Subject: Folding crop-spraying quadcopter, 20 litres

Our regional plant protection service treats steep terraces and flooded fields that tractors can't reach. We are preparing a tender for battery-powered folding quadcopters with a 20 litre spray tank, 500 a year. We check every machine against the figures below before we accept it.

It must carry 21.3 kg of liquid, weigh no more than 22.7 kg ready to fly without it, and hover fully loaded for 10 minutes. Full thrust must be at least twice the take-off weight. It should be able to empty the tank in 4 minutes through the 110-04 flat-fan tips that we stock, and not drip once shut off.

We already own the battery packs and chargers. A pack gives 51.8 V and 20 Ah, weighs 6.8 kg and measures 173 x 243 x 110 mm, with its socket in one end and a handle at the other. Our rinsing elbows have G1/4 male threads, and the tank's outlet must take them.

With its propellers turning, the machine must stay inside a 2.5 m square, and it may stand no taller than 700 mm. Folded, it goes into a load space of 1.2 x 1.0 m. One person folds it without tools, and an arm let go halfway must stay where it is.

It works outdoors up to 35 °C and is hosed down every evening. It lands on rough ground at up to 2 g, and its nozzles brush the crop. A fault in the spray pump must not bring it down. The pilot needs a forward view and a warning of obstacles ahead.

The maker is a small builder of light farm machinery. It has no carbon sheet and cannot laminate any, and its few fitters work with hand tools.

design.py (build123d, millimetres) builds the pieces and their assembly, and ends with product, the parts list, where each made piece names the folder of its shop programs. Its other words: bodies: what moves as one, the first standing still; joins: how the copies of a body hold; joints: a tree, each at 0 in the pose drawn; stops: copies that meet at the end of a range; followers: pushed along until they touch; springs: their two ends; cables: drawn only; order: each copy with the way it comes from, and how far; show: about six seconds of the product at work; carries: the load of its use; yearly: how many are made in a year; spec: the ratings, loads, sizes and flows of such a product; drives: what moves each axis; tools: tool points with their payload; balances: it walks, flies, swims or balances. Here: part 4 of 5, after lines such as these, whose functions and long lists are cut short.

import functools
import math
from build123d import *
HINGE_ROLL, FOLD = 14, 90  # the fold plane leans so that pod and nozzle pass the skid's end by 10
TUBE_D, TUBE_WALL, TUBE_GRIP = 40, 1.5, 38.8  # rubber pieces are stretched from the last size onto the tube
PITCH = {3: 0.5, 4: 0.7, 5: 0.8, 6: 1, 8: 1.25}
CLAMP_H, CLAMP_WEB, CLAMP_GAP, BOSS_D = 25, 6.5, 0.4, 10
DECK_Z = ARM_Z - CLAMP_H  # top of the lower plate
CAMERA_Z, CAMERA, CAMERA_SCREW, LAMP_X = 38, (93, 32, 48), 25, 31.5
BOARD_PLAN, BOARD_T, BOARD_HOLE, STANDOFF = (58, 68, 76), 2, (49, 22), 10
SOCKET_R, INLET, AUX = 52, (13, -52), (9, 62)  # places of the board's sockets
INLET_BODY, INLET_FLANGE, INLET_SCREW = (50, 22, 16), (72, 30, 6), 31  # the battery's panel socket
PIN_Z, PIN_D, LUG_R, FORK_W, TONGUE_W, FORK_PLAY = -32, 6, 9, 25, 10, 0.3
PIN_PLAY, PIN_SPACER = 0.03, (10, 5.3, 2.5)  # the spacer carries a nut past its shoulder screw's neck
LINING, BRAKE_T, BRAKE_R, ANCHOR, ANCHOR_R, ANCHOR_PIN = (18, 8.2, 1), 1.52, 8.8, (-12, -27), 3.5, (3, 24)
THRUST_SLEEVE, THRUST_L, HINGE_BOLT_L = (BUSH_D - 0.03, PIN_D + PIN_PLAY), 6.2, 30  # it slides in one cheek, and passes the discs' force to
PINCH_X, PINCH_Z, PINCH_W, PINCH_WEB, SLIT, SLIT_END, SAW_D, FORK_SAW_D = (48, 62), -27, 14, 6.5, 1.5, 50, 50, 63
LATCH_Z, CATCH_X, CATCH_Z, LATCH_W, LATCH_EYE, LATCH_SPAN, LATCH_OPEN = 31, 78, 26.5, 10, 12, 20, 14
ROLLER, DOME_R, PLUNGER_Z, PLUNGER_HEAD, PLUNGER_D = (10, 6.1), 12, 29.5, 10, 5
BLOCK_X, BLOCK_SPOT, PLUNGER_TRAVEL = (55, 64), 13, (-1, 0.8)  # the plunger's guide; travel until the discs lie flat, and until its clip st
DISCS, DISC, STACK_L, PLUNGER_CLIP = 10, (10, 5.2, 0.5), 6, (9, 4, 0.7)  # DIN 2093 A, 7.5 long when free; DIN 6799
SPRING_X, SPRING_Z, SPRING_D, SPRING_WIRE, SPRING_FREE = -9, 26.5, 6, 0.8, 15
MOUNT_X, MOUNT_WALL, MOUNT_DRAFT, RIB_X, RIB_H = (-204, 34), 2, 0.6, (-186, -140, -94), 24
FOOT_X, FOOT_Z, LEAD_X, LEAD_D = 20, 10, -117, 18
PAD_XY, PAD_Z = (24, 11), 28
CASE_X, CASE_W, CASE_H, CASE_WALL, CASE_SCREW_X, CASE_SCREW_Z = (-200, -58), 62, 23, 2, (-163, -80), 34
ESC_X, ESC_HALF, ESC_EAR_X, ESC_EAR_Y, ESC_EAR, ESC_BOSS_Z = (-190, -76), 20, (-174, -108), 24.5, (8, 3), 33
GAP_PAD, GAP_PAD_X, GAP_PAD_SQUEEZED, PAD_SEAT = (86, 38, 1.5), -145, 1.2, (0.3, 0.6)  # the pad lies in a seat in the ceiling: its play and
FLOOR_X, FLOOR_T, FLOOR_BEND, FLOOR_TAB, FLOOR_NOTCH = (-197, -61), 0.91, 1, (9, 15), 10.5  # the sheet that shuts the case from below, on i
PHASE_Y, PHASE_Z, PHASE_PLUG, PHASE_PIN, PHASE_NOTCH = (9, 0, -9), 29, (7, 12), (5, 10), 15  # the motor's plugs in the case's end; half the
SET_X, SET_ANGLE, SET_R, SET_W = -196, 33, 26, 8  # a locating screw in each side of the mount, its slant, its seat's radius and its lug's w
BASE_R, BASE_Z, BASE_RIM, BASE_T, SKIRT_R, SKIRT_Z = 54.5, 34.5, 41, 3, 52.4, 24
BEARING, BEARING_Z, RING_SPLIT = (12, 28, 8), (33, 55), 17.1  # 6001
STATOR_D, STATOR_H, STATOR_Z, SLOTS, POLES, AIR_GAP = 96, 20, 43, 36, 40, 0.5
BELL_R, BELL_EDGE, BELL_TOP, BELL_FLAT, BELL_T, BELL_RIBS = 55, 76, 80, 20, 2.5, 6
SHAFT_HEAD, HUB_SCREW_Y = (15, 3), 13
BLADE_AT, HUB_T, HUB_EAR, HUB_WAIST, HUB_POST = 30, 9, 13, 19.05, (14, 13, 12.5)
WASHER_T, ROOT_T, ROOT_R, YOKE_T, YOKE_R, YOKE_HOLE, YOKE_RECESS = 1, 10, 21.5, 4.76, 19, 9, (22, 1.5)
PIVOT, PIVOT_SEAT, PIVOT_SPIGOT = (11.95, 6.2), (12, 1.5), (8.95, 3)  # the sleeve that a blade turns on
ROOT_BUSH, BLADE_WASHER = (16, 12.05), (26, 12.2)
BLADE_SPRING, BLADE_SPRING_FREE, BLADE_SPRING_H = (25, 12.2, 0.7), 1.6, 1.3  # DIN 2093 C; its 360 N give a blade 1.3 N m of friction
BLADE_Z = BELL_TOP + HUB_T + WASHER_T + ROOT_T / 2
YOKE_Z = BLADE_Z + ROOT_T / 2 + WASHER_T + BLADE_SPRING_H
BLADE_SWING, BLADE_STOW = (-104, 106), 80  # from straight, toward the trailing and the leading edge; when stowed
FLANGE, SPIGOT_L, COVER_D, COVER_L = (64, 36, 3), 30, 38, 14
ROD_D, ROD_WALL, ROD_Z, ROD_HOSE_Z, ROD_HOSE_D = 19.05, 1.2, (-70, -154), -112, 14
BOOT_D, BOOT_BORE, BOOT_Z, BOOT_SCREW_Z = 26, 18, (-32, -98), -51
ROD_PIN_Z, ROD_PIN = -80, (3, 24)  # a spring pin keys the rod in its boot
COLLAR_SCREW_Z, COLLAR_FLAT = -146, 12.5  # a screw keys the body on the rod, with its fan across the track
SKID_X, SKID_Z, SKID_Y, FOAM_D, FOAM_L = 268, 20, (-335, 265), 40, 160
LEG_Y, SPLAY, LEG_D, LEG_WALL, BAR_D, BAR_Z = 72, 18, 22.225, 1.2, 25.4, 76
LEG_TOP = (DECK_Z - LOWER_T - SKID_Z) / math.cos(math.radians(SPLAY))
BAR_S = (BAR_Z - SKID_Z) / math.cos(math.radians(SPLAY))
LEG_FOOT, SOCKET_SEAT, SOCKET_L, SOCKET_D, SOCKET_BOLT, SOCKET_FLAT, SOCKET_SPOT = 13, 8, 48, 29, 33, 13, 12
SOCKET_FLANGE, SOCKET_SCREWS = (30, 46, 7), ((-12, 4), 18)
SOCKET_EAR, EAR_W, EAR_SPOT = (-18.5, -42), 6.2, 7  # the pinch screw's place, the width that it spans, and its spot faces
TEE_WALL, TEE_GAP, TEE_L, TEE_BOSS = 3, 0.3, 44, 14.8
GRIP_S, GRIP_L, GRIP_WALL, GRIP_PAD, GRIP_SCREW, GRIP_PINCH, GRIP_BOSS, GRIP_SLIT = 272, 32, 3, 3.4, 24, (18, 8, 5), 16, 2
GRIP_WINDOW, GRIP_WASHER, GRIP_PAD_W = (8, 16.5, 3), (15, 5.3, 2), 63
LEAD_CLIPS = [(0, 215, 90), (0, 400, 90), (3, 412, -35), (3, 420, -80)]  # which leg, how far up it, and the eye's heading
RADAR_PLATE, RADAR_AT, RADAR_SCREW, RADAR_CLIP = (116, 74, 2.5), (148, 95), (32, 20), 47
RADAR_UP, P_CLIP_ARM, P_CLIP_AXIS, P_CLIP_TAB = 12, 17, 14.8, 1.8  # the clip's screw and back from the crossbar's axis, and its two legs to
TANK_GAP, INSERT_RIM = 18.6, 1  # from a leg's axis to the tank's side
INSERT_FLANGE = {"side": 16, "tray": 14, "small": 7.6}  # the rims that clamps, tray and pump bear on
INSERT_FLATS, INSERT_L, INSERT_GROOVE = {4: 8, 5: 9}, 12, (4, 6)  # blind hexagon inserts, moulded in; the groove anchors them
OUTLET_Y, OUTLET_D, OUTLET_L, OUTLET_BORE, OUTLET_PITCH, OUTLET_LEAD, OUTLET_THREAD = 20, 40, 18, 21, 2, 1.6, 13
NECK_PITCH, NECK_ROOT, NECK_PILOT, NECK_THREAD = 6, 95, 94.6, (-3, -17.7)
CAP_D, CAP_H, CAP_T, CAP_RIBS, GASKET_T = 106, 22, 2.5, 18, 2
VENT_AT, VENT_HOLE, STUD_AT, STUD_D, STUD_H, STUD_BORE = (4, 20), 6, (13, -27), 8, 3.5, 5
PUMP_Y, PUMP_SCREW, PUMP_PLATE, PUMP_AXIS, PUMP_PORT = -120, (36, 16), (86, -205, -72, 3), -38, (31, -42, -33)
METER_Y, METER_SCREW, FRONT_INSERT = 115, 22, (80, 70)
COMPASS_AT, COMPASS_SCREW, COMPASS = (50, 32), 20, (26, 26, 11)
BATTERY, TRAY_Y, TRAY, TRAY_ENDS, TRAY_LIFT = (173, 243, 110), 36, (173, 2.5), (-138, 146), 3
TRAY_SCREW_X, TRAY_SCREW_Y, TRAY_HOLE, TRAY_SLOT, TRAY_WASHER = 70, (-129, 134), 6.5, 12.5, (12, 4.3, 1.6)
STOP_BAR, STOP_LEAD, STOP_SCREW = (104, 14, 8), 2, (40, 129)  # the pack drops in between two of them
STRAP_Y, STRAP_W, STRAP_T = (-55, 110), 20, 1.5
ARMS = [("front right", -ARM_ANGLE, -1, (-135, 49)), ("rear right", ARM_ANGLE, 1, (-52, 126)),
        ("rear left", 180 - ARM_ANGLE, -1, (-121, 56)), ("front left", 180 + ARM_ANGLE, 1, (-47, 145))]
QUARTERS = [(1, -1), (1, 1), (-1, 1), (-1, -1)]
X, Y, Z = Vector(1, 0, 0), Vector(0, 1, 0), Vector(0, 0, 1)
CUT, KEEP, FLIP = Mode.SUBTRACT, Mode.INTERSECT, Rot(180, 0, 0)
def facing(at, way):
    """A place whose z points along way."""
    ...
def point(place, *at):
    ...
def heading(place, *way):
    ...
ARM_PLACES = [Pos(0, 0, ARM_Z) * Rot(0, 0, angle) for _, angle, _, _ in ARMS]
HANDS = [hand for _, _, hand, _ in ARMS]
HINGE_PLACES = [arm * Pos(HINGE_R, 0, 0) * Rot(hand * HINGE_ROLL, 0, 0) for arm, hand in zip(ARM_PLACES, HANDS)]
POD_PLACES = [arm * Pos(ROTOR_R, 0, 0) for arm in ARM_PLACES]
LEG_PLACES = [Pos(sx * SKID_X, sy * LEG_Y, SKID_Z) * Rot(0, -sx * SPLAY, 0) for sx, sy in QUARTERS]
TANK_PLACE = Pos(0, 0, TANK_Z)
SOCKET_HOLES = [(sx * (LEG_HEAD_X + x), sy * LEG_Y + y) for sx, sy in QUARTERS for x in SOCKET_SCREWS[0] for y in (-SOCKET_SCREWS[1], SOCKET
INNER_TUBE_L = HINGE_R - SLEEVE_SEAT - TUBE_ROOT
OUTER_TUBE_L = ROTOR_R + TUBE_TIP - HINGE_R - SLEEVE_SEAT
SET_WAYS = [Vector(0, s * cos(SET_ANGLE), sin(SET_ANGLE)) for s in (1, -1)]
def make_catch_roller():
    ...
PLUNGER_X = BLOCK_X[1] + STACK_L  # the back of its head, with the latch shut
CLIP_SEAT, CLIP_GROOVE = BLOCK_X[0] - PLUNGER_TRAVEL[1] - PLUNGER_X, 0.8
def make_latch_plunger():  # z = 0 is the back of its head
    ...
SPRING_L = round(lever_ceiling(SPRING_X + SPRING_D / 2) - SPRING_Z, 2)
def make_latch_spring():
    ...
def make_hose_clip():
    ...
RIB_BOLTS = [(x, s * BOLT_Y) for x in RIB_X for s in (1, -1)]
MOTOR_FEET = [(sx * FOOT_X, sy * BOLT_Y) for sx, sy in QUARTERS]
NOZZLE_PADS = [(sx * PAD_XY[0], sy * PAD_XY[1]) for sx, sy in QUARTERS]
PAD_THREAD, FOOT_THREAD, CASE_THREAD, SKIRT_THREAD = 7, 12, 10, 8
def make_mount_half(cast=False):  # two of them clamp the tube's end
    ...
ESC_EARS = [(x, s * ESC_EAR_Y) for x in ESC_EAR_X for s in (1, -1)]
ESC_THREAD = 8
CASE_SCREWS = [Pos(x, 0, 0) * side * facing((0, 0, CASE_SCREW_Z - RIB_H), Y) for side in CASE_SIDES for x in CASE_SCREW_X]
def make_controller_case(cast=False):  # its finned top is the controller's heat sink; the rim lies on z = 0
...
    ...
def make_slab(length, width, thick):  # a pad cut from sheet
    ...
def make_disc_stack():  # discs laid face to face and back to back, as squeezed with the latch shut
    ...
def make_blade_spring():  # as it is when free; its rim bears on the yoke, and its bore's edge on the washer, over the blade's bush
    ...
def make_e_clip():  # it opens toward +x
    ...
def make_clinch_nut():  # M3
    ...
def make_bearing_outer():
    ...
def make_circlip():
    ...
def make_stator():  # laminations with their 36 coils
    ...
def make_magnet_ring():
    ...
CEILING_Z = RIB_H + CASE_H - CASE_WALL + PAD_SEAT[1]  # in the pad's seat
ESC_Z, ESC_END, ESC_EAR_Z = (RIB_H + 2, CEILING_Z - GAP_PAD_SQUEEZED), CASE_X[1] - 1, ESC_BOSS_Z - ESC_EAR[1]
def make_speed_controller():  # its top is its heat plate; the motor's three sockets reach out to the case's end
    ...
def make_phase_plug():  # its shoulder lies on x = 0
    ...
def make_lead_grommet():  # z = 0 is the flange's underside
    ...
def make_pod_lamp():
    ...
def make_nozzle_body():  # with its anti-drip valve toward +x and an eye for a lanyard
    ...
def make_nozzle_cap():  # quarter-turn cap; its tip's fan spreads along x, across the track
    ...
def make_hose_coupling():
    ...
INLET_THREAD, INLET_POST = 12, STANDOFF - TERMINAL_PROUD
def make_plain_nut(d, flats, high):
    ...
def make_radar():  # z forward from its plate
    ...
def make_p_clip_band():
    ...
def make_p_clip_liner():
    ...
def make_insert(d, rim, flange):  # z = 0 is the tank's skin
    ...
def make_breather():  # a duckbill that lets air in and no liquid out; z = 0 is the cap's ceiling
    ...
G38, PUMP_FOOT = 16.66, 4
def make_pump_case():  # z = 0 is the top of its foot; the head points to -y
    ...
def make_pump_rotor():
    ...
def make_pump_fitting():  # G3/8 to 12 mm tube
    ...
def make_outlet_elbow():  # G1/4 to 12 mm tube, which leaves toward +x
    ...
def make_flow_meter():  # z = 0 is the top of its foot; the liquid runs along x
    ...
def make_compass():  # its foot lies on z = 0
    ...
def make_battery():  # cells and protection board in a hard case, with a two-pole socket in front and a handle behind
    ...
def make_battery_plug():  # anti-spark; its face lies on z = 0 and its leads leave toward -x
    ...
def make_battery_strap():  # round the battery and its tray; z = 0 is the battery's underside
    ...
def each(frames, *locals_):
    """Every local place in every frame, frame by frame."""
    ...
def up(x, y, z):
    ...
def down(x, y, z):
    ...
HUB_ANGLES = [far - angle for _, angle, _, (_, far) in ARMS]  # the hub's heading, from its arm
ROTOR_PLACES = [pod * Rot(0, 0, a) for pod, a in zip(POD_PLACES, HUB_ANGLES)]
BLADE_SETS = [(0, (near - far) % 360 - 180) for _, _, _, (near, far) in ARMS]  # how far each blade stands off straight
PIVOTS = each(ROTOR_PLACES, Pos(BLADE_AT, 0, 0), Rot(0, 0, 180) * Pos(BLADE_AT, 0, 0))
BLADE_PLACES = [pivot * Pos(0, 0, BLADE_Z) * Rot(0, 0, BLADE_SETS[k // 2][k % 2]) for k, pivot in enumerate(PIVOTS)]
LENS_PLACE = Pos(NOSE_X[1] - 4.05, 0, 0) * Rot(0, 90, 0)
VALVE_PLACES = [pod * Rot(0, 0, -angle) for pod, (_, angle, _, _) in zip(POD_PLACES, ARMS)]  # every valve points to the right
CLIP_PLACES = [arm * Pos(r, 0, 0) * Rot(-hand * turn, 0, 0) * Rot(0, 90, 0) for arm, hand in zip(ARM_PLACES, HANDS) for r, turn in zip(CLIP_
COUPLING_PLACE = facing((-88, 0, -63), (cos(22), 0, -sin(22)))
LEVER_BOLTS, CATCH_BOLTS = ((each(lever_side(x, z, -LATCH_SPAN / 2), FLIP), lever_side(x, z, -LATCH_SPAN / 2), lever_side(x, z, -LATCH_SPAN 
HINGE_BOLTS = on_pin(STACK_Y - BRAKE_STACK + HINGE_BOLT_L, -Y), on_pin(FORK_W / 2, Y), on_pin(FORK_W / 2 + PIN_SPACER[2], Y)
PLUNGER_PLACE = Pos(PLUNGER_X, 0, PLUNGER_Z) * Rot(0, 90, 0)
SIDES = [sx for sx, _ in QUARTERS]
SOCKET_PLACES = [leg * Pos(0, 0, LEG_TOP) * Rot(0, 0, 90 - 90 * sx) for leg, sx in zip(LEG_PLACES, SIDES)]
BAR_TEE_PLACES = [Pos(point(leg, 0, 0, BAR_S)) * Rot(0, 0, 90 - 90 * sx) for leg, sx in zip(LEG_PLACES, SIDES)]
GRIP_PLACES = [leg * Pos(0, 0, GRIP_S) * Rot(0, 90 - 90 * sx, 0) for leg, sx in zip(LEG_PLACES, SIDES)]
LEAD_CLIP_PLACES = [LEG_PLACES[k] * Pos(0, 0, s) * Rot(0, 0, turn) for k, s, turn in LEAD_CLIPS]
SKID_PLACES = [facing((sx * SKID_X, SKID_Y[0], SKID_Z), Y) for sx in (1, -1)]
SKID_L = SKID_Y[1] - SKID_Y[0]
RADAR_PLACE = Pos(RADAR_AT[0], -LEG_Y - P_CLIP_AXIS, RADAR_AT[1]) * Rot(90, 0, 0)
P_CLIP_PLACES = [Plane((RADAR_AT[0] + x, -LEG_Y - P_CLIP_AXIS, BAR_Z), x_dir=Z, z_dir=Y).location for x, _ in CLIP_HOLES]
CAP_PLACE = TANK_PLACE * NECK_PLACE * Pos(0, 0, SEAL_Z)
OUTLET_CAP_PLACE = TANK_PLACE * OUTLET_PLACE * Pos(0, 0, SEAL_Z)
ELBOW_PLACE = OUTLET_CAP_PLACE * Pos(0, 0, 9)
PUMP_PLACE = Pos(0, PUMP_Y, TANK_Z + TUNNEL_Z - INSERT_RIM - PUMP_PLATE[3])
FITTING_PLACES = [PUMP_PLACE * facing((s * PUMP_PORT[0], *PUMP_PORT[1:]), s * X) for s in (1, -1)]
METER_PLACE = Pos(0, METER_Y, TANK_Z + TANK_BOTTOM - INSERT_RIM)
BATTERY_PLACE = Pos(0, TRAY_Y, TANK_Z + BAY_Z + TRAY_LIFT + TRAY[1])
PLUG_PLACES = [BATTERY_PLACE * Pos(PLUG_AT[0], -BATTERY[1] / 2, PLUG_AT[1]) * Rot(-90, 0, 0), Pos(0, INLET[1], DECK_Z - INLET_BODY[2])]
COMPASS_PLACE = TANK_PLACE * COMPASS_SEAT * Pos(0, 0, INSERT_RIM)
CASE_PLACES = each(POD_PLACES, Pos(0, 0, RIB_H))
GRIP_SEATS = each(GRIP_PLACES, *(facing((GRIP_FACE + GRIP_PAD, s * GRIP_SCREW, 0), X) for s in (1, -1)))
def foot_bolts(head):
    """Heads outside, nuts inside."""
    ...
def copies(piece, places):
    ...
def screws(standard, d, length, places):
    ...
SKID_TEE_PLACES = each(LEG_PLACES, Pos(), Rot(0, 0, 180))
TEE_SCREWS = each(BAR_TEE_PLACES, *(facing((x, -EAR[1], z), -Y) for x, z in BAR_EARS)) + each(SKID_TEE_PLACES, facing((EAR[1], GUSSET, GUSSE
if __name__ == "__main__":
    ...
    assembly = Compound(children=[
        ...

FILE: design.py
        *copies(make_shoulder_screw_screw(), CATCH_BOLTS[0]),  # Catch pin
        *copies(make_lock_nut(5), CATCH_BOLTS[2]),  # Catch nut
        *copies(make_ring(*PIN_SPACER), HINGE_BOLTS[1] + LEVER_BOLTS[1] + CATCH_BOLTS[1]),  # Pin spacer
        *copies(make_catch_roller(), each(HINGE_PLACES, facing((CATCH_X, -LATCH_W / 2, CATCH_Z), Y))),  # Catch roller
        *copies(make_latch_plunger(), each(HINGE_PLACES, PLUNGER_PLACE)),  # Latch plunger
        *copies(make_disc_stack(), each(HINGE_PLACES, PLUNGER_PLACE * Pos(0, 0, -STACK_L))),  # Plunger spring
        *copies(make_e_clip(), each(HINGE_PLACES, PLUNGER_PLACE * Pos(0, 0, CLIP_SEAT - PLUNGER_CLIP[2]))),  # Plunger clip
        *copies(make_latch_spring(), each(HINGE_PLACES, Pos(SPRING_X, 0, SPRING_Z))),  # Latch spring
        *copies(make_hose_clip(), CLIP_PLACES),  # Hose clip

        *copies(make_mount_half(), each(POD_PLACES, Pos(), FLIP)),  # Mount half
        *copies(make_lead_grommet(), each(POD_PLACES, Pos(LEAD_X, 0, TUBE_D / 2 + MOUNT_WALL))),  # Lead grommet
        *screws("ISO7380", 3, 8, each(POD_PLACES, *(facing(X * SET_X + way * SET_R, way) for way in SET_WAYS))),  # Mount locating screw
        *copies(make_controller_case(), CASE_PLACES),  # Controller case
        *copies(make_slab(*GAP_PAD), each(POD_PLACES, Pos(GAP_PAD_X, 0, CEILING_Z - GAP_PAD[2]))),  # Gap pad
        *copies(make_speed_controller(), POD_PLACES),  # Speed controller
        *screws("ISO7380", 3, 10, each(POD_PLACES, *(down(x, y, ESC_EAR_Z) for x, y in ESC_EARS))),  # Controller screw
        *copies(make_case_floor(), CASE_PLACES),  # Case floor
        *copies(make_clinch_nut(), each(CASE_PLACES, *each(CASE_SCREWS, down(0, 0, -CASE_WALL - FLOOR_T)))),  # Case nut
        *screws("ISO7380", 3, 6, each(CASE_PLACES, *CASE_SCREWS)),  # Case screw
        *copies(make_phase_plug(), each(POD_PLACES, *(Pos(ESC_END, y, PHASE_Z) for y in PHASE_Y))),  # Phase plug
        *screws("ISO4762", 4, 55, each(POD_PLACES, *(down(x, y, -RIB_H) for x, y in RIB_BOLTS))),  # Mount screw
        *screws("ISO4762", 4, 30, each(POD_PLACES, *(down(x, y, -FOOT_Z) for x, y in MOTOR_FEET))),  # Motor screw
        *copies(make_motor_base(), POD_PLACES),  # Motor base
        *copies(make_stator(), each(POD_PLACES, Pos(0, 0, STATOR_Z))),  # Stator
        *copies(make_bearing_outer(), each(POD_PLACES, *(Pos(0, 0, z) for z in BEARING_Z))),  # Bearing outer ring
        *copies(make_ring(RING_SPLIT, BEARING[0], BEARING[2]), each(POD_PLACES, *(Pos(0, 0, z) for z in BEARING_Z))),  # Bearing inner ring
        *copies(make_outer_spacer(), each(POD_PLACES, Pos(0, 0, BEARING_Z[0] + BEARING[2]))),  # Outer spacer
        *copies(make_inner_spacer(), each(POD_PLACES, Pos(0, 0, BEARING_Z[0] + BEARING[2]))),  # Inner spacer
        *copies(make_circlip(), each(POD_PLACES, Pos(0, 0, CIRCLIP_Z))),  # Circlip
        *copies(make_motor_shaft(), ROTOR_PLACES),  # Motor shaft
        *copies(make_ring(15, 5.3, 1.2), each(POD_PLACES, down(0, 0, BEARING_Z[0]))),  # Shaft washer
        *screws("ISO7380", 5, 12, each(POD_PLACES, down(0, 0, BEARING_Z[0] - 1.2))),  # Shaft screw
        *copies(make_bell_cap(), ROTOR_PLACES),  # Bell cap
        *copies(make_rotor_ring(), ROTOR_PLACES),  # Rotor ring
        *copies(make_magnet_ring(), each(ROTOR_PLACES, Pos(0, 0, SPIGOT_Z - STATOR_H))),  # Magnet ring
        *copies(make_propeller_hub(), each(ROTOR_PLACES, Pos(0, 0, BELL_TOP))),  # Propeller hub
        *screws("ISO4762", 5, 20, each(ROTOR_PLACES, *(up(0, s * HUB_SCREW_Y, BELL_TOP + HUB_T) for s in (1, -1)))),  # Hub screw
        *copies(make_pivot_sleeve(), each(PIVOTS, Pos(0, 0, PIVOT_Z))),  # Pivot sleeve
        *copies(make_ring(*BLADE_WASHER, WASHER_T), each(PIVOTS, Pos(0, 0, BELL_TOP + HUB_T), Pos(0, 0, BLADE_Z + ROOT_T / 2))),  # Blade washer
        *copies(make_ring(*ROOT_BUSH, ROOT_T), each(BLADE_PLACES, Pos(0, 0, -ROOT_T / 2))),  # Blade bush
        *copies(make_blade_spring(), each(PIVOTS, Pos(0, 0, YOKE_Z - BLADE_SPRING_H))),  # Blade spring
        *copies(make_blade_cw(), [p for k, p in enumerate(BLADE_PLACES) if HANDS[k // 2] < 0]),  # Blade CW
        *copies(make_blade_ccw(), [p for k, p in enumerate(BLADE_PLACES) if HANDS[k // 2] > 0]),  # Blade CCW
        *copies(make_propeller_yoke(), each(ROTOR_PLACES, Pos(0, 0, YOKE_Z))),  # Propeller yoke
        *copies(make_blade_bolt(), each(PIVOTS, up(0, 0, YOKE_Z + YOKE_T - YOKE_RECESS[1]))),  # Blade bolt
        *copies(make_pod_left(), POD_PLACES),  # Pod left
        *copies(make_pod_right(), POD_PLACES),  # Pod right
        *screws("ISO7380", 3, 8, each(POD_PLACES, *(facing(*pod_screw(a)) for a in SKIRT_ANGLES))),  # Pod screw
        *copies(make_pod_lens(), each(POD_PLACES, LENS_PLACE)),  # Pod lens
        *copies(make_pod_lamp(), each(POD_PLACES, LENS_PLACE)),  # Pod lamp
        *copies(make_nozzle_mount(), each(POD_PLACES, Pos(0, 0, -PAD_Z))),  # Nozzle mount
        *screws("ISO4762", 3, 8, each(POD_PLACES, *(down(x, y, -PAD_Z - FLANGE[2]) for x, y in NOZZLE_PADS))),  # Nozzle screw
        *copies(make_nozzle_boot(), POD_PLACES),  # Nozzle boot
        *screws("ISO7380", 3, 30, [pod * facing((0, hand * BOOT_D / 2, BOOT_SCREW_Z), hand * Y) for pod, hand in zip(POD_PLACES, HANDS)]),  # Boot screw
        *copies(make_lock_nut(3), [pod * facing((0, -hand * BOOT_D / 2, BOOT_SCREW_Z), -hand * Y) for pod, hand in zip(POD_PLACES, HANDS)]),  # Boot nut
        *copies(make_nozzle_rod(), POD_PLACES),  # Nozzle rod
        *copies(make_spring_pin(*ROD_PIN), each(POD_PLACES, facing((0, ROD_PIN[1] / 2, ROD_PIN_Z), Y))),  # Rod pin
        *copies(make_nozzle_body(), VALVE_PLACES),  # Nozzle body
        *screws("ISO7380", 3, 5, each(VALVE_PLACES, facing((0, -COLLAR_FLAT, COLLAR_SCREW_Z), -Y))),  # Nozzle locating screw
        *copies(make_nozzle_cap(), VALVE_PLACES),  # Nozzle cap
        *copies(make_hose_coupling(), each(POD_PLACES, COUPLING_PLACE)),  # Hose coupling

        *copies(make_leg_socket(), SOCKET_PLACES),  # Leg socket
        *screws("ISO7380", 4, 10, [up(x, y, DECK_Z) for x, y in SOCKET_HOLES]),  # Socket screw
        *copies(make_leg(), LEG_PLACES),  # Leg
        *screws("ISO7380", 3, 12, each(SOCKET_PLACES, facing((SOCKET_EAR[0], -EAR_W / 2, SOCKET_EAR[1]), -Y))),  # Ear screw
        *copies(make_lock_nut(3), each(SOCKET_PLACES, facing((SOCKET_EAR[0], EAR_W / 2, SOCKET_EAR[1]), Y))),  # Ear nut
        *screws("ISO7380", 4, 35, each(LEG_PLACES, facing((0, -SOCKET_FLAT, LEG_TOP - SOCKET_BOLT), -Y), facing((0, -TEE_BOSS, BAR_S), -Y))),  # Leg bolt
        *copies(make_lock_nut(4), each(LEG_PLACES, facing((0, SOCKET_FLAT, LEG_TOP - SOCKET_BOLT), Y), facing((0, TEE_BOSS, BAR_S), Y))),  # Leg nut
        *copies(make_bar_tee_a(), BAR_TEE_PLACES),  # Crossbar tee A
        *copies(make_bar_tee_b(), BAR_TEE_PLACES),  # Crossbar tee B
        *copies(make_tapping_screw(), TEE_SCREWS),  # Tee screw
        *copies(make_crossbar(), [facing((0, s * LEG_Y, BAR_Z), X) for s in (-1, 1)]),  # Crossbar
        *copies(make_skid_tee(), SKID_TEE_PLACES),  # Skid tee
        *screws("ISO7380", 4, 35, foot_bolts(1)),  # Foot bolt
        *copies(make_lock_nut(4), foot_bolts(-1)),  # Foot nut
        *copies(make_skid(), SKID_PLACES),  # Skid
        *copies(make_skid_sleeve(), each(SKID_PLACES, Pos(0, 0, 0), Pos(0, 0, SKID_L - FOAM_L))),  # Skid sleeve
        *copies(make_skid_plug(), each(SKID_PLACES, FLIP, Pos(0, 0, SKID_L))),  # Skid plug
        *copies(make_lead_clip(), LEAD_CLIP_PLACES),  # Lead clip
        *copies(make_tank_clamp(), GRIP_PLACES),  # Tank clamp
        *screws("ISO4762", 3, 10, each(GRIP_PLACES, *(facing((GRIP_PINCH[0], -GRIP_PINCH[2], s * GRIP_PINCH[1]), -Y) for s in (1, -1)))),  # Pinch screw
        *screws("ISO7380", 4, 8, each(GRIP_PLACES, facing((0, -GRIP_BOSS, 0), -Y))),  # Clamp locating screw
        *copies(make_ring(*GRIP_WASHER), GRIP_SEATS),  # Tank washer
        *screws("ISO7380", 5, 12, each(GRIP_SEATS, up(0, 0, GRIP_WASHER[2]))),  # Tank screw
        RADAR_PLACE * make_radar_plate(),  # Radar plate-1
        RADAR_PLACE * Pos(0, RADAR_UP, RADAR_PLATE[2]) * make_radar(),  # Radar-1

        *screws("ISO7380", 3, 10, [RADAR_PLACE * up(x, y, RADAR_PLATE[2] + 3) for x, y in RADAR_HOLES]),  # Radar screw
        *copies(make_lock_nut(3), [RADAR_PLACE * down(x, y, 0) for x, y in RADAR_HOLES]),  # Radar nut
        *copies(make_p_clip_band(), P_CLIP_PLACES),  # P-clip band
        *copies(make_p_clip_liner(), P_CLIP_PLACES),  # P-clip liner
        *screws("ISO7380", 5, 8, [RADAR_PLACE * up(x, y, RADAR_PLATE[2]) for x, y in CLIP_HOLES]),  # Clip screw
        *copies(make_plain_nut(5, 8, 2.5), [RADAR_PLACE * down(x, y, -P_CLIP_TAB) for x, y in CLIP_HOLES]),  # Clip nut

        TANK_PLACE * make_tank(),  # Tank-1
        TANK_PLACE * NECK_PLACE * make_filler_neck(),  # Filler neck-1
        TANK_PLACE * OUTLET_PLACE * make_outlet_neck(),  # Outlet neck-1
        *copies(make_insert(5, INSERT_RIM, INSERT_FLANGE["side"]), each([TANK_PLACE], *SIDE_INSERTS)),  # Side insert
        *copies(make_insert(4, TRAY_LIFT, INSERT_FLANGE["tray"]), each([TANK_PLACE], *TRAY_INSERTS)),  # Tray insert
        *copies(make_insert(4, INSERT_RIM, INSERT_FLANGE["small"]), each([TANK_PLACE], *PUMP_INSERTS, *METER_INSERTS, *FRONT_INSERTS, *COMPASS_INSERTS)),  # Small insert
        CAP_PLACE * make_filler_cap(),  # Filler cap-1
        TANK_PLACE * NECK_PLACE * make_filler_gasket(),  # Filler gasket-1
        CAP_PLACE * Pos(*VENT_AT, CAP_T) * Rot(0, 0, math.degrees(math.atan2(STUD_AT[1] - VENT_AT[1], STUD_AT[0] - VENT_AT[0]))) * make_vent_plug(),  # Vent plug-1
        CAP_PLACE * Pos(*STUD_AT, 0) * make_breather(),  # Breather-1
        OUTLET_CAP_PLACE * make_outlet_cap(),  # Outlet cap-1
        TANK_PLACE * OUTLET_PLACE * make_ring(*OUTLET_GASKET, GASKET_T),  # Outlet strainer-1
        ELBOW_PLACE * make_outlet_elbow(),  # Outlet elbow-1
        PUMP_PLACE * make_pump_plate(),  # Pump plate-1
        PUMP_PLACE * make_pump_case(),  # Pump case-1
        PUMP_PLACE * make_pump_rotor(),  # Pump rotor-1
        *screws("ISO4762", 4, 16, [PUMP_PLACE * down(x, y, -PUMP_FOOT) for x, y in PUMP_HOLES]),  # Pump screw
        *copies(make_pump_fitting(), FITTING_PLACES),  # Pump fitting
        METER_PLACE * make_flow_meter(),  # Flow meter-1
        *screws("ISO7380", 4, 10, [METER_PLACE * down(0, s * METER_SCREW, -3) for s in (1, -1)]),  # Meter screw
        COMPASS_PLACE * make_compass(),  # Compass-1
        *screws("ISO7380", 4, 10, [COMPASS_PLACE * up(s * COMPASS_SCREW, 0, 3) for s in (1, -1)]),  # Compass screw
        BATTERY_PLACE * Pos(0, 0, -TRAY[1]) * make_battery_tray(),  # Battery tray-1
        *copies(make_battery_stop(), [BATTERY_PLACE * Pos(0, s * STOP_SCREW[1], 0) for s in (-1, 1)]),  # Battery stop
        *screws("ISO7380", 4, 10, [BATTERY_PLACE * down(x, y, -TRAY[1]) for x, y in STOP_HOLES]),  # Stop screw
        *copies(make_ring(*TRAY_WASHER), [BATTERY_PLACE * Pos(x, y, 0) for x, y in TRAY_HOLES]),  # Tray washer
        *screws("ISO7380", 4, 12, [BATTERY_PLACE * up(x, y, TRAY_WASHER[2]) for x, y in TRAY_HOLES]),  # Tray screw
        BATTERY_PLACE * make_battery(),  # Battery-1
        *copies(make_battery_strap(), [BATTERY_PLACE * Pos(0, y - TRAY_Y, 0) for y in STRAP_Y]),  # Battery strap
        *copies(make_battery_plug(), PLUG_PLACES),  # Battery plug
    ])


# ---------------------------------------------------------------- product
CARBON, BLACK, PAINT, ANODISED, NATURAL = "#26272a plastic", "black plastic", "#1d1d1f paint", "black anodised", "#ebe9e4 plastic"
LAMINATE, CASTING, NYLON, POLYESTER, EPDM = "phenolic laminate", "aluminium A380", "PA6-GF30", "PBT-GF30", "rubber EPDM"


def thread(male, d, start, end, pitch=None):
    return {"male": male, "d": d, "pitch": pitch or PITCH[d], "from": list(start), "to": list(end)}


def hole(at, way, d, depth):
    return thread(False, d, at, Vector(at) + Vector(way) * depth)


def made(material, finish, threads=(), **more):
    return {"material": material, "finish": finish, **({"threads": list(threads)} if threads else {}), **more}


def unit(name, material, finish, grams, threads=(), **more):
    return {"bought": name, "grams": grams, **made(material, finish, threads, **more)}


MADE = {
    "Lower plate": made("aluminium 6061-T6", ANODISED), "Upper plate": made("aluminium 6061-T6", ANODISED), "Canopy gasket": made("foam", "black rubber"),
    "Radar plate": made(LAMINATE, CARBON), "Pump plate": made(LAMINATE, CARBON), "Battery tray": made(LAMINATE, CARBON),
    "Battery stop": made("acetal (POM)", BLACK, [hole((s * STOP_SCREW[0], 0, 0), Z, 4, STOP_BAR[2]) for s in (1, -1)]),
    "Brake plate": made("stainless steel 304", "stainless steel"), "Thrust sleeve": made("stainless steel 303", "stainless steel"),
    "Terminal bush": made("brass C360", "tin"), "Case floor": made("aluminium 5052-H32", ANODISED),
    "Catch roller": made("stainless steel 420", "stainless steel"), "Latch plunger": made("stainless steel 420", "stainless steel"),
    "Root clamp": made(CASTING, PAINT, [hole((0, 0, CLAMP_H), -Z, 4, 5)]),
    "Canopy": made("ASA", "white plastic"), "Arm collar": made(EPDM, "black rubber"), "Distribution board": made("FR4", BLACK),
    "Inner sleeve": made(CASTING, PAINT, [hole((-x, SLIT / 2, PINCH_Z), Y, 4, (PINCH_W - SLIT) / 2) for x in PINCH_X]),
    "Outer sleeve": made(CASTING, PAINT, [hole((x, SLIT / 2, PINCH_Z), Y, 4, (PINCH_W - SLIT) / 2) for x in PINCH_X]),
    "Latch lever": made(CASTING, PAINT), "Latch spring": made("stainless steel 304", "stainless steel"),
    "Hose clip": made("TPE", "black rubber"), "Lead clip": made("TPE", "black rubber"),
    "Mount half": made(CASTING, PAINT, [hole((x, y, PAD_Z), -Z, 3, PAD_THREAD) for x, y in NOZZLE_PADS] + [hole(X * SET_X + way * SET_R, -way, 3, SET_R - TUBE_D / 2) for way in SET_WAYS]),
    "Controller case": made(CASTING, PAINT, [hole((x, y, 0), Z, 4, CASE_THREAD) for x, y in RIB_BOLTS] + [hole((x, y, ESC_BOSS_Z - RIB_H), Z, 3, ESC_THREAD) for x, y in ESC_EARS]),
    "Motor base": made(CASTING, PAINT, [hole((x, y, FOOT_Z), Z, 4, FOOT_THREAD) for x, y in MOTOR_FEET] + [hole(*pod_screw(a, SKIRT_R - SKIRT_THREAD), 3, SKIRT_THREAD) for a in SKIRT_ANGLES]),
    "Bell cap": made(CASTING, PAINT, [hole((0, s * HUB_SCREW_Y, BELL_TOP), -Z, 5, BELL_TOP - BELL_BOSS) for s in (1, -1)]),
    "Rotor ring": made("mild steel S235", "zinc steel"), "Motor shaft": made("alloy steel 42CrMo4", "blackened steel", [hole((0, 0, SHAFT_END), Z, 5, SHAFT_THREAD)]),
    "Inner spacer": made("stainless steel 303", "stainless steel"), "Pivot sleeve": made("stainless steel 303", "stainless steel"), "Outer spacer": made("aluminium 6061-T6", "aluminium"),
    "Propeller hub": made("aluminium 7075-T6", ANODISED, [hole((s * BLADE_AT, 0, 0), Z, 6, HUB_T - PIVOT_SEAT[1]) for s in (1, -1)]), "Propeller yoke": made("aluminium 6061-T6", ANODISED),
    "Blade CW": made(POLYESTER, "#4a4d55 plastic"), "Blade CCW": made(POLYESTER, "#4a4d55 plastic"),
    "Pod left": made("ASA", "white plastic"), "Pod right": made("ASA", "white plastic"), "Pod lens": made("PC", "clear"),
    "Nozzle mount": made(NYLON, BLACK), "Nozzle boot": made(EPDM, "black rubber"), "Nozzle rod": made("aluminium 6061-T6", ANODISED),
    "Leg socket": made(CASTING, PAINT, [hole(point(SOCKET_TOP, x, y, 0), heading(SOCKET_TOP, 0, 0, -1), 4, SOCKET_FLANGE[2]) for x, y in SOCKET_TAPS]),
    "Leg": made("aluminium 6061-T6", ANODISED), "Crossbar": made("aluminium 6061-T6", ANODISED), "Skid": made("aluminium 6061-T6", ANODISED),
    "Crossbar tee A": made(NYLON, BLACK), "Crossbar tee B": made(NYLON, BLACK), "Skid tee": made(NYLON, BLACK),
    "Skid sleeve": made("foam", "#2b2b2d rubber"), "Skid plug": made("TPE", "#45464a plastic"),
    "Tank clamp": made("aluminium 6063-T6", ANODISED, [hole((GRIP_PINCH[0], 1, s * GRIP_PINCH[1]), Y, 3, GRIP_PINCH[2] - 1) for s in (1, -1)] + [hole((0, -GRIP_BOSS, 0), Y, 4, GRIP_BOSS - LEG_D / 2)]),
    "Tank": made("HDPE", NATURAL), "Filler neck": made("HDPE", NATURAL), "Filler cap": made("PP", "#1683d8 plastic"),
    "Outlet neck": made("HDPE", NATURAL, [thread(True, OUTLET_D, (0, 0, 0), (0, 0, -OUTLET_THREAD), OUTLET_PITCH)]),
    "Outlet cap": made("PP", "white plastic", [thread(False, OUTLET_D, (0, 0, 0), (0, 0, -OUTLET_CAP_H), OUTLET_PITCH), thread(False, G14, (0, 0, 9), (0, 0, 0), 1.337)]),
    "Filler gasket": made(EPDM, "black rubber"), "Vent plug": made("silicone", "#d5e3f5 plastic"),
}
SCREWS = {
    "ISO4762 M4x60": ["Root bolt"], "ISO4762 M4x55": ["Mount screw"], "ISO4762 M4x30": ["Motor screw"], "ISO4762 M4x16": ["Pump screw"], "ISO4762 M5x20": ["Hub screw"],
    "ISO4762 M3x8": ["Nozzle screw"], "ISO4762 M3x10": ["Pinch screw"], "ISO7380 M3x5": ["Nozzle locating screw"], "ISO7380 M3x6": ["Board screw", "Inlet screw", "Case screw"],
    "ISO7380 M3x8": ["Camera screw", "Mount locating screw", "Pod screw"], "ISO7380 M3x10": ["Radar screw", "Manifold screw", "Controller screw"], "ISO7380 M3x12": ["Canopy screw", "Ear screw"], "ISO7380 M3x30": ["Boot screw"],
    "ISO7380 M4x8": ["Clamp locating screw"], "ISO7380 M4x10": ["Tube locating screw", "Socket screw", "Meter screw", "Compass screw", "Stop screw"], "ISO7380 M4x14": ["Sleeve screw"], "ISO7380 M4x35": ["Leg bolt", "Foot bolt"],
    "ISO7380 M5x8": ["Clip screw"], "ISO7380 M5x12": ["Shaft screw", "Tank screw"], "ISO7380 M8x16": ["Terminal screw"], "ISO7380 M4x12": ["Tray screw"], "TAPPING 3.5x16": ["Tee screw"],
    "ISO10511 M3": ["Canopy nut", "Boot nut", "Radar nut", "Ear nut"], "ISO10511 M4": ["Root nut", "Leg nut", "Foot nut"], "ISO7040 M5": ["Hinge nut", "Lever nut", "Catch nut"],
    "ISO4035 M5": ["Clip nut"], "CLINCH M3": ["Manifold nut", "Case nut"], "DIN6799 4": ["Plunger clip"],
}
P_CLIP = "P-clip 25 mm, band 12 wide, rubber-lined steel, M5"
MOTOR = "brushless outrunner motor set 9620, stator and magnets, 36N40P, 100 KV, 52 V 1700 W"
PUMP, CAMERA_UNIT, ANTENNA = "brushless motor 52 V 60 W with driver and diaphragm pump head, 8 L/min, 5 bar, IP67", "FPV camera with two lamps 12 V 6 W", "swivel whip antenna 2.4 GHz"
BOUGHT = {
    **{name: unit(f"roll-wrapped carbon fibre tube 40 x 37 with an insulating outer ply of glass, {length} long, drilled, ends and holes sealed with epoxy", "carbon fibre", "#37383b plastic", grams)
       for name, length, grams in (("Inner tube", INNER_TUBE_L, 83), ("Outer tube", OUTER_TUBE_L, 114))},
    "Stator": unit(MOTOR, "electrical steel M270-35A", "copper", 560), "Magnet ring": unit(MOTOR, "steel", "nickel", 105),
    "Bearing outer ring": {"bought": "BEARING 6001"}, "Bearing inner ring": {"bought": "BEARING 6001"},
    "Circlip": unit("bore circlip DIN 472 28 x 1.2", "spring steel", "blackened steel", 2, flexible=True),
    "Shaft washer": unit("large washer ISO 7093 M5, 5.3 x 15 x 1.2", "stainless steel 304", "stainless steel", 1.5),
    "Tank washer": unit("heavy washer DIN 7349 M5, 5.3 x 15 x 2", "stainless steel 304", "stainless steel", 2.4),
    "Tray washer": unit("heavy washer DIN 7349 M4, 4.3 x 12 x 1.6", "stainless steel 304", "stainless steel", 1.2),
    "Terminal washer": unit("conical spring washer DIN 6796 M8, 8.4 x 18 x 2, free height 2.6", "stainless spring steel 301", "stainless steel", 3.1),
    "Blade washer": unit("nylon thrust washer 12.2 x 26 x 1", "PA6", BLACK, 0.5), "Blade bush": unit("bronze plain bush 12 x 16 x 10", "phosphor bronze", "bronze", 7.6),
    "Blade spring": unit("stainless disc spring DIN 2093 C, 25 x 12.2 x 0.7, 600 N", "stainless spring steel 301", "stainless steel", 2.05, flexible=True),
    "Blade bolt": unit("flanged button head screw ISO 7380-2 M6 x 25 with a locking patch", "stainless steel 304", "stainless steel", 6.8, [thread(True, 6, (0, 0, 0), (0, 0, -BLADE_BOLT_L))]),
    "Hinge bush": unit("wrapped composite bush 6 x 8 x 10", "steel", "bronze", 1.6),
    **{name: unit(f"shoulder screw 6 x {length}, M5, ISO 7379, 12.9, zinc flake ISO 10683, shoulder h8 as coated", "alloy steel 12.9", "zinc flake steel", grams, [thread(True, 5, (0, 0, -SHOULDER_SCREW_NECKW), (0, 0, -SHOULDER_SCREW_B))])
       for name, length, grams in (("Hinge bolt", HINGE_BOLT_L, 10.4), ("Lever bolt", SHOULDER_SCREW_L, 8.2), ("Catch pin", SHOULDER_SCREW_L, 8.2))},
    "Brake lining": unit("friction washer 8.2 x 18 x 1, woven lining, friction 0.4", LAMINATE, "#4a4038 plastic", 0.3),
    "Brake spring": unit("stack of 6 stainless disc springs DIN 2093 A, 12.5 x 6.2 x 0.7, two nests of three, free length 4.8, 4000 N/mm", "stainless spring steel 301", "stainless steel", 3.1),
    "Sleeve pin": unit("glass-epoxy dowel 3 x 6", "FR4", BLACK, 0.08),
    "Pin spacer": unit("spacer ring 5.3 x 10 x 2.5", "stainless steel 304", "stainless steel", 1.1),
    "Plunger spring": unit("stack of 10 stainless disc springs DIN 2093 A, 10 x 5.2 x 0.5, in series, free length 7.5, 173 N/mm", "stainless spring steel 301", "stainless steel", 2.2),
    **{name: unit(f"stainless slotted spring pin ISO 8752 {d} x {length}, heavy duty", "stainless spring steel 301", "stainless steel", round(length / 30, 1), flexible=True)
       for name, (d, length) in (("Anchor pin", ANCHOR_PIN), ("Rod pin", ROD_PIN))},
    "Speed controller": unit("potted field-oriented speed controller 14S 52 V, 40 A, 150 A peak, with three 5 mm motor sockets, IPX6", "aluminium 6061-T6", BLACK, 150),
    "Gap pad": unit("silicone thermal gap pad 86 x 38 x 1.5, 6 W/mK", "silicone", "#8a8c90 rubber", 15),
    "Phase plug": unit("sealed 5 mm bullet plug, 120 A, soldered on a stator's lead", "brass", BLACK, 3),
    "Lead grommet": unit("rubber push-in cable bush for an 18 mm hole, 15 bore", "rubber", "black rubber", 0.7),
    "Pod lamp": unit("round LED navigation lamp module 5 V 1 W", "PC", "white plastic", 3),
    "Nozzle body": unit("clamp-on nozzle body with diaphragm anti-drip valve, 8 mm push-in", "acetal (POM)", BLACK, 32, [hole((0, -COLLAR_FLAT, COLLAR_SCREW_Z), Y, 3, COLLAR_FLAT - ROD_D / 2)]),
    "Nozzle cap": unit("quarter-turn nozzle cap with flat-fan tip 110-04", "acetal (POM)", "#17a571 plastic", 9),
    "Hose coupling": unit("straight push-in hose connector, 8 mm tube", "acetal (POM)", BLACK, 7),
    "Manifold": unit("push-in manifold, one 12 mm to four 8 mm tubes, 10 bar", "acetal (POM)", BLACK, 38),
    "Grommet": unit("split sealing grommet for a 25 mm hole and five leads, IP65", EPDM, "black rubber", 4.5),
    "Tube seal": unit("split closed-cell sealing bung, 50 across when free, for a 36 mm bore and three leads", "foam", "black rubber", 2),
    "Vent membrane": unit("oleophobic vent membrane on a self-adhesive polyester carrier, 52 across, 10 L/min a cm2 at 70 mbar, IP65", "PET", BLACK, 0.6),
    "Camera seal": {"bought": "ORING 12x1.5"},
    "Standoff": unit("hexagon standoff M3 x 10, female-female, 5.5 across flats, brass", "brass", "brass", 1.76, [hole((0, 0, 0), Z, 3, STANDOFF / 2), hole((0, 0, STANDOFF), -Z, 3, STANDOFF / 2)]),
    "Motor socket": unit("keyed two-pole board socket with two single-pole 7 mm bullet plugs, 150 A", "PA6", "#b3201a plastic", 24),
    "Auxiliary socket": unit("XT30 keyed power connector, socket and plug, 15 A", "PA6", "#e8b410 plastic", 3),
    "Inlet socket": unit("keyed two-pole panel socket 250 A, 500 A peak, with gasket and M8 terminals, IP67", "PA6-GF30", BLACK, 75,
                         [h for s in (1, -1) for h in (hole((s * INLET[0], 0, INLET_POST), -Z, 8, INLET_THREAD), hole((s * INLET_SCREW, 0, 0), Z, 3, 5))]),
    "Damping pad": unit("self-adhesive damping pad 40 x 60 x 3", "foam", "black rubber", 2),
    "Flight controller": unit("spraying flight controller 5 V 3 W with gyros, accelerometers and barometer", "aluminium 6061-T6", "#2c2c30 paint", 87),
    "Signal isolator": unit("keyed signal plug with a potted optocoupler, 5 V, isolates 500 V", "PA6", BLACK, 0.5),
    "Power module": unit("power module and CAN hub, 60 V to two 12 V outputs of 1.5 A and one 5 V output of 3 A, each fused", "aluminium 6061-T6", PAINT, 42),
    "Receiver": unit("2.4 GHz radio receiver and video link 12 V 4 W", "ABS", BLACK, 25),
    "Satellite antenna": unit("satellite receiver 5 V 0.5 W", "ABS", BLACK, 45),
    "Compass": unit("potted three-axis compass 5 V 0.1 W, CAN, IP67", "PC", BLACK, 14),
    "Camera": unit(CAMERA_UNIT, "ABS", BLACK, 75, [hole((s * CAMERA_SCREW, 0, 0), Z, 3, 8) for s in (1, -1)]), "Camera lamp": unit(CAMERA_UNIT, "PC", "chrome", 3),
    "Antenna base": unit(ANTENNA, "ABS", BLACK, 8, [thread(True, 6, (0, 0, 0), (-8, 0, 0), 0.75)]), "Antenna whip": unit(ANTENNA, "ABS", BLACK, 9),
    "Antenna nut": unit("panel nut M6 x 0.75", "brass", "brass", 0.6, [thread(False, 6, (0, 0, 0), (0, 0, 2.5), 0.75)]),
    "Radar": unit("24 GHz obstacle radar 12 V 2 W, with one four-core lead for supply and CAN, IP67", "PC", BLACK, 85),
    "P-clip band": unit(P_CLIP, "zinc steel", "zinc steel", 9), "P-clip liner": unit(P_CLIP, "rubber", "black rubber", 2.5, flexible=True),
    "Breather": unit("push-in duckbill valve for a 5 mm hole, opens at 2 mbar", "rubber FKM", "black rubber", 0.4),
    **{name: unit(f"blind hexagon insert M{d} for rotational moulding, rim {INSERT_FLANGE[kind]} x {rim}", "stainless steel 304", "stainless steel", grams, [hole((0, 0, rim), -Z, d, INSERT_L + rim - 2)])
       for name, kind, d, rim, grams in (("Side insert", "side", 5, INSERT_RIM, 6), ("Tray insert", "tray", 4, TRAY_LIFT, 7), ("Small insert", "small", 4, INSERT_RIM, 4))},
    "Outlet strainer": unit("EPDM sealing washer with stainless strainer mesh, 39.4 x 21 x 2", EPDM, "black rubber", 3),
    "Outlet elbow": unit("acetal elbow for liquids, G1/4 male to 12 mm push-fit", "acetal (POM)", BLACK, 28, [thread(True, G14, (0, 0, 0), (0, 0, -8), 1.337)]),
    "Pump case": unit(PUMP, "PA6-GF30", BLACK, 560, [thread(False, G38, (s * PUMP_PORT[0], *PUMP_PORT[1:]), (s * (PUMP_PORT[0] - 11), *PUMP_PORT[1:]), 1.337) for s in (1, -1)]),
    "Pump rotor": unit(PUMP, "steel", "blackened steel", 185),
    "Pump fitting": unit("push-in fitting G3/8, 12 mm tube, straight, 10 bar", "brass", "brass", 45, [thread(True, G38, (0, 0, 0), (0, 0, -8), 1.337)]),
    "Flow meter": unit("turbine flow meter 5 V, 0.5 to 10 L/min, 12 mm push-in", "acetal (POM)", BLACK, 45),
    "Battery": unit("lithium polymer battery pack 14S 51.8 V 20 Ah 25 C in a hard case, with protection board, fuse and thermistor", "PC", "#f2f2f0 plastic", 6800),
    "Battery plug": unit("anti-spark keyed and locking two-pole battery plug 250 A, 500 A peak", "PA6", BLACK, 60),
    "Battery strap": unit("hook-and-loop webbing strap 20 x 650", "fabric", "#dcdcda plastic", 14, flexible=True),
}
pieces = {**{name: {"folder": name.lower().replace(" ", "_"), **entry} for name, entry in MADE.items()}, **BOUGHT,
          **{name: {"bought": size, "finish": "stainless steel"} for size, names in SCREWS.items() for name in names}}


def one(name, k):
    return f"{name}-{k + 1}"


def some(name, k, count, part=slice(None)):
    """The copies that belong to the k-th arm or leg, which has count of them."""
    return [one(name, k * count + i) for i in range(count)][part]


def put(names, way=None, travel=40, **more):
    names = [names] if isinstance(names, str) else names
    return {"put": names, **({"from": list(way), "travel": travel} if way is not None else {}), **more}


def group(name, *steps):
    return {"group": name, "steps": list(steps)}


def bolted(bolt, nut, k, row, way):
    """A shoulder screw goes in from way, and its spacer and nut from the other side."""
    return [put(one(bolt, k), way), put(one("Pin spacer", 4 * row + k), -way, 15), put(one(nut, k), -way, 15)]


def blades(k):
    return some("Blade CCW" if HANDS[k] > 0 else "Blade CW", k // 2, 2)


FIRST, SECOND = slice(0, 2), slice(2, 4)
bodies = {"frame": ["Lower plate-1"], "pump rotor": ["Pump rotor-1"]}
joints, joins, stops, followers, springs, drives, folded = [], [], [], [], [], [], []
for k, (name, _, hand, _) in enumerate(ARMS):
    hinge, pod = HINGE_PLACES[k], POD_PLACES[k]
    arm, latch, roller, plunger, rotor = (f"{name} {part}" for part in ("arm", "latch", "roller", "plunger", "rotor"))
    bodies[arm] = ([one(n, k) for n in ("Outer sleeve", "Hinge bush", "Outer tube", "Lead grommet", "Controller case", "Speed controller", "Motor base", "Stator", "Outer spacer", "Circlip", "Pod left", "Pod right", "Pod lens",
                                        "Pod lamp", "Nozzle mount", "Nozzle boot", "Boot screw", "Boot nut", "Nozzle rod", "Rod pin", "Nozzle body", "Nozzle locating screw", "Nozzle cap", "Hose coupling", "Plunger spring",
                                        "Gap pad", "Case floor")]
                   + [c for n, count in (("Mount half", 2), ("Case screw", 4), ("Mount screw", 6), ("Motor screw", 4), ("Bearing outer ring", 2), ("Pod screw", 4), ("Nozzle screw", 4),
                                       ("Case nut", 4), ("Controller screw", 4), ("Phase plug", 3), ("Mount locating screw", 2), ("Brake lining", 2)) for c in some(n, k, count)]
                   + some("Sleeve screw", k, 4, SECOND) + some("Sleeve pin", k, 6)[4:] + [one("Hose clip", 2 * k + 1)])
    bodies[latch] = [one(n, k) for n in ("Latch lever", "Lever bolt", "Lever nut", "Catch pin", "Catch nut")] + [one("Pin spacer", 4 * i + k) for i in (1, 2)]
    bodies[roller], bodies[plunger] = [one("Catch roller", k)], [one("Latch plunger", k), one("Plunger clip", k)]
    bodies[rotor] = ([one(n, k) for n in ("Bell cap", "Rotor ring", "Magnet ring", "Motor shaft", "Inner spacer", "Shaft washer", "Shaft screw", "Propeller hub", "Propeller yoke")]
                     + [c for n, count in (("Bearing inner ring", 2), ("Hub screw", 2), ("Pivot sleeve", 2), ("Blade washer", 4), ("Blade spring", 2), ("Blade bolt", 2)) for c in some(n, k, count)])
    # for folding, the hub stands across the arm and both blades lie back along it
    stowed = {latch: LATCH_OPEN, rotor: hand * ((90 - HUB_ANGLES[k] + 180) % 360 - 180)}
    joints += [{"name": f"{name} fold", "type": "hinge", "on": "frame", "moves": arm, "at": point(hinge, 0, 0, PIN_Z), "axis": heading(hinge, 0, 1, 0), "range": [0, FOLD], "after": stowed,
                "holds_by": [one("Catch roller", k), one("Latch plunger", k)]},  # caught when open; elsewhere its brake holds it
               {"name": latch, "type": "hinge", "on": "frame", "moves": latch, "at": point(hinge, 0, 0, LATCH_Z), "axis": heading(hinge, 0, -1, 0), "range": [0, LATCH_OPEN]},
               {"name": roller, "type": "hinge", "on": latch, "moves": roller, "at": point(hinge, CATCH_X, 0, CATCH_Z), "axis": heading(hinge, 0, 1, 0)},
               {"name": plunger, "type": "slide", "on": arm, "moves": plunger, "at": point(hinge, PLUNGER_X, 0, PLUNGER_Z), "axis": heading(hinge, 1, 0, 0), "range": list(PLUNGER_TRAVEL)},
               {"name": rotor, "type": "hinge", "on": arm, "moves": rotor, "at": point(pod, 0, 0, BELL_TOP), "axis": hand * Z}]
    for i, blade in enumerate(blades(k)):
        body, off = f"{name} blade {i + 1}", hand * BLADE_SETS[k][i]
        bodies[body] = [blade, one("Blade bush", 2 * k + i)]
        joins.append([blade, one("Blade bush", 2 * k + i), "overmould"])
        stowed[body] = hand * (1 - 2 * i) * BLADE_STOW - off
        joints.append({"name": body, "type": "hinge", "on": rotor, "moves": body, "at": BLADE_PLACES[2 * k + i].position, "axis": hand * Z, "range": [a - off for a in BLADE_SWING],
                       "holds_by": [one("Blade washer", 4 * k + 2 * i + 1), blade]})
    folded.append(stowed)
    stops += [{"joint": f"{name} fold", "at": at, "between": [one("Outer sleeve", k), one("Inner sleeve", k)]} for at in (0, FOLD)]
    stops += [{"joint": latch, "at": at, "between": [one("Latch lever", k), one(n, k)]} for at, n in ((0, "Outer sleeve"), (LATCH_OPEN, "Inner sleeve"))]
    stops.append({"joint": plunger, "at": PLUNGER_TRAVEL[1], "between": [one("Plunger clip", k), one("Outer sleeve", k)]})
    followers.append({"joint": plunger, "between": [one("Latch plunger", k), one("Catch roller", k)], "toward": 1})
    springs.append({"copy": one("Plunger spring", k), "from": [arm, point(hinge, BLOCK_X[1], 0, PLUNGER_Z)], "to": [plunger, point(hinge, PLUNGER_X, 0, PLUNGER_Z)]})
    springs.append({"copy": one("Latch spring", k), "from": ["frame", point(hinge, SPRING_X, 0, SPRING_Z)], "to": [latch, point(hinge, SPRING_X, 0, SPRING_Z + SPRING_L)]})
    drives.append({"joint": rotor, "by": [one("Stator", k), one("Magnet ring", k)], "rated": 5, "peak": 11.3, "speed": 23800, "brake": False})
    joins += [[one(a, k), one(b, k), how] for a, b, how in (
        ("Inner sleeve", "Inner tube", "clamp"), ("Outer sleeve", "Outer tube", "clamp"), ("Hinge bush", "Outer sleeve", "press"), ("Arm collar", "Inner tube", "press"),
        ("Stator", "Motor base", "glue"), ("Circlip", "Motor base", "snap"), ("Motor shaft", "Bell cap", "press"), ("Rotor ring", "Bell cap", "press"), ("Rotor ring", "Bell cap", "glue"),
        ("Magnet ring", "Rotor ring", "glue"), ("Pod lamp", "Pod lens", "glue"), ("Nozzle boot", "Nozzle mount", "press"), ("Nozzle boot", "Nozzle rod", "press"), ("Nozzle body", "Nozzle rod", "clamp"),
        ("Nozzle cap", "Nozzle body", "clamp"),  # a quarter-turn bayonet
        ("Lead grommet", "Outer tube", "press"), ("Tank clamp", "Leg", "clamp"), ("Leg socket", "Leg", "clamp"), ("Tube seal", "Inner sleeve", "press"), ("Rod pin", "Nozzle rod", "press"), ("Plunger clip", "Latch plunger", "snap"),
        ("Anchor pin", "Inner sleeve", "press"))]
    joins += [[c, one("Inner sleeve" if i < 4 else "Outer sleeve", k), "glue"] for i, c in enumerate(some("Sleeve pin", k, 6))]
    joins += [[c, one(on, k), how] for n, count, on, how in (("Brake lining", 2, "Outer sleeve", "glue"), ("Case nut", 4, "Case floor", "press"), ("Phase plug", 3, "Speed controller", "press")) for c in some(n, k, count)]
    joins += [[c, one(tube, k), "clamp"] for n, count, tube in (("Root clamp", 2, "Inner tube"), ("Mount half", 2, "Outer tube"), ("Skid tee", 2, "Leg")) for c in some(n, k, count)]
    joins += [[c, one("Skid", k // 2), "clamp"] for c in some("Skid tee", k, 2)]
    joins += [[one(n, k), one("Crossbar", int(QUARTERS[k][1] > 0)), "clamp"] for n in ("Crossbar tee A", "Crossbar tee B")]
    joins += [[c, one(tube, k), "press"] for c, tube in zip(some("Hose clip", k, 2), ("Inner tube", "Outer tube"))]
    joins += [[one(n, k), one("Skid", k // 2), "press"] for n in ("Skid sleeve", "Skid plug")] + [[one("Motor socket", k), "Distribution board-1", "solder"]]
joints.append({"name": "pump", "type": "hinge", "on": "frame", "moves": "pump rotor", "at": point(PUMP_PLACE, 0, 0, PUMP_AXIS), "axis": Y})
drives.append({"joint": "pump", "by": ["Pump case-1", "Pump rotor-1"], "rated": 0.13, "peak": 0.26, "speed": 21000, "brake": False})
FILLER_AXIS = heading(NECK_PLACE, 0, 0, 1)
bodies["filler cap"] = ["Filler cap-1", "Filler gasket-1", "Vent plug-1", "Breather-1"]

joints.append({"name": "filler cap", "type": "screw", "on": "frame", "moves": "filler cap", "at": CAP_PLACE.position, "axis": FILLER_AXIS, "pitch": NECK_PITCH,
               "range": [0, 360 * (CAP_H - CAP_T - SEAL_Z + NECK_THREAD[0]) / NECK_PITCH], "comes_out": True, "holds_by": ["Filler gasket-1", "Filler neck-1"]})
# The inserts are moulded into the tank: its wall shuts each in by its groove, and keys it by its hexagon
INSERTS = [("Side insert", SIDE_INSERTS), ("Tray insert", TRAY_INSERTS), ("Small insert", PUMP_INSERTS + METER_INSERTS + FRONT_INSERTS + COMPASS_INSERTS)]
joins += [[one("Lead clip", i), one("Leg", k), "press"] for i, (k, _, _) in enumerate(LEAD_CLIPS)]
joins += [[one(name, i), on, how] for name, on, how in (("Manifold nut", "Lower plate-1", "press"), ("Auxiliary socket", "Distribution board-1", "solder"), ("P-clip liner", "Crossbar-1", "clamp"),
                                                        ("Terminal bush", "Distribution board-1", "solder"),
                                                        ("Battery strap", "Battery-1", "tie"), ("Battery strap", "Battery tray-1", "tie")) for i in range(2)]
joins += [["Damping pad-1", "Distribution board-1", "glue"], ["Flight controller-1", "Damping pad-1", "glue"], ["Signal isolator-1", "Flight controller-1", "press"], ["Power module-1", "Lower plate-1", "glue"], ["Receiver-1", "Lower plate-1", "glue"],
          ["Satellite antenna-1", "Upper plate-1", "glue"], ["Vent membrane-1", "Lower plate-1", "glue"], ["Grommet-1", "Lower plate-1", "snap"], ["Vent plug-1", "Filler cap-1", "press"], ["Breather-1", "Filler cap-1", "press"],
          ["Filler gasket-1", "Filler cap-1", "press"], ["Battery plug-1", "Battery-1", "press"], ["Battery plug-2", "Inlet socket-1", "press"], ["Filler neck-1", "Tank-1", "weld"], ["Outlet neck-1", "Tank-1", "weld"]]

# Order of assembly
order = [put("Lower plate-1"), put(some("Manifold nut", 0, 2), Z, 15), put("Grommet-1", Z, 15), put("Vent membrane-1", Z, 15), put("Inlet socket-1", Z), put(some("Inlet screw", 0, 2), -Z, 20),
         put(some("Standoff", 0, 4), Z, 20), put(some("Board screw", 0, 4), -Z, 20)]
for k, (leg, grip, sx) in enumerate(zip(LEG_PLACES, GRIP_PLACES, SIDES)):
    order += [group(f"leg {k + 1}", put(one("Leg", k)), put(one("Tank clamp", k), heading(leg, 0, 0, 1), 240), put(one("Clamp locating screw", k), -Y, 20), put(some("Pinch screw", k, 2), -Y, 20),
                    *(put(one("Lead clip", i), heading(leg, 0, 0, 1 if s > GRIP_S else -1), 220) for i, (on, s, _) in enumerate(LEAD_CLIPS) if on == k),
                    put(one("Leg socket", k), heading(leg, 0, 0, 1), 60), put(one("Leg bolt", 2 * k), -Y, 45), put(one("Leg nut", 2 * k), Y, 15),
                    put(one("Ear screw", k), -sx * Y, 20), put(one("Ear nut", k), sx * Y, 15)),
              put(f"@leg {k + 1}", -Z, 20), put(some("Socket screw", k, 4), Z, 20)]
order += [put("Canopy gasket-1", Z, 20), put(["Power module-1", "Receiver-1"], Z)]
for k, (name, _, hand, _) in enumerate(ARMS):
    out, side = heading(ARM_PLACES[k], 1, 0, 0), heading(HINGE_PLACES[k], 0, 1, 0)
    order += [group(f"{name} inner arm", put(one("Inner tube", k)), put(one("Arm collar", k), -out, 110), put(one("Hose clip", 2 * k), out, 80),
                    put(one("Inner sleeve", k), out, 70), *(put(some("Sleeve pin", k, 6)[i:4:2], s * side, 15) for i, s in enumerate((1, -1))), put(some("Sleeve screw", k, 4, FIRST), -side, 20),
                    put(some("Brake plate", k, 2), heading(HINGE_PLACES[k], 0, 0, -1), 30), put(one("Anchor pin", k), side, 30)),
              put(one("Root clamp", 2 * k), Z), put(f"@{name} inner arm", Z, 60), put(one("Root clamp", 2 * k + 1), Z)]
order += [put("Upper plate-1", Z), put(some("Tube locating screw", 0, 4), Z, 20), put(some("Root bolt", 0, 16), Z, 75), put(some("Root nut", 0, 16), -Z, 470), put("Satellite antenna-1", Z),
          group("board", put("Distribution board-1"), put(some("Motor socket", 0, 4) + some("Auxiliary socket", 0, 2) + some("Terminal bush", 0, 2), Z, 20), put("Damping pad-1", Z, 20), put("Flight controller-1", Z, 30), put("Signal isolator-1", X, 15)),
          put("@board", Z, 70), put(some("Terminal washer", 0, 2), Z, 60), put(some("Board screw", 1, 4) + some("Terminal screw", 0, 2), Z, 60), put("Manifold-1", -Z), put(some("Manifold screw", 0, 2), -Z, 30)]
order += [group("tank", put(["Tank-1", *(one(name, i) for name, places in INSERTS for i in range(len(places)))]),  # it leaves its mould with the inserts in it
                *(put(name, heading(OUTLET_PLACE, 0, 0, 1), 30) for name in ("Outlet neck-1", "Outlet strainer-1", "Outlet cap-1", "Outlet elbow-1")),
                group("filler cap", put("Filler cap-1"), put("Filler gasket-1", -FILLER_AXIS, 30), put("Breather-1", -FILLER_AXIS, 30), put("Vent plug-1", FILLER_AXIS, 15)),
                put("Filler neck-1", FILLER_AXIS, 30), put("@filler cap", FILLER_AXIS, 30, lead=NECK_PITCH, at=CAP_PLACE.position),
                group("pump", put(["Pump case-1", "Pump rotor-1"]), put("Pump fitting-1", X, 20), put("Pump fitting-2", -X, 20)),
                put("Pump plate-1", -Z, 90), put("@pump", -Z, 90), put(some("Pump screw", 0, 4), -Z, 120), put("Flow meter-1", -Z), put(some("Meter screw", 0, 2), -Z, 20),
                put("Compass-1", -FILLER_AXIS, 20), put(some("Compass screw", 0, 2), -FILLER_AXIS, 20),
                group("tray", put("Battery tray-1"), put(some("Battery stop", 0, 2), Z, 20), put(some("Stop screw", 0, 4), -Z, 20)),
                put("@tray", Z, 90), put(some("Tray washer", 0, 4), Z, 30), put(some("Tray screw", 0, 4), Z, 30)),
          put("@tank", -Z, 420), *(put(some("Tank washer", k, 2), heading(leg, 0, 0, 1), 30) for k, leg in enumerate(LEG_PLACES)),
          *(put(some("Tank screw", k, 2), heading(grip, 1, 0, 0), 20) for k, grip in enumerate(GRIP_PLACES)),
          group("radar", put("Radar plate-1"), put("Radar-1", -Y), put(some("Radar screw", 0, 4), -Y, 20), put(some("Radar nut", 0, 4), Y, 15)),
          group("front crossbar", put("Crossbar-1"), *(put([one("P-clip band", i), one("P-clip liner", i)], X, far) for i, far in ((1, 160), (0, 60))),
                put("@radar", -Y), put(some("Clip nut", 0, 2), Z, 20), put(some("Clip screw", 0, 2), -Y, 20))]
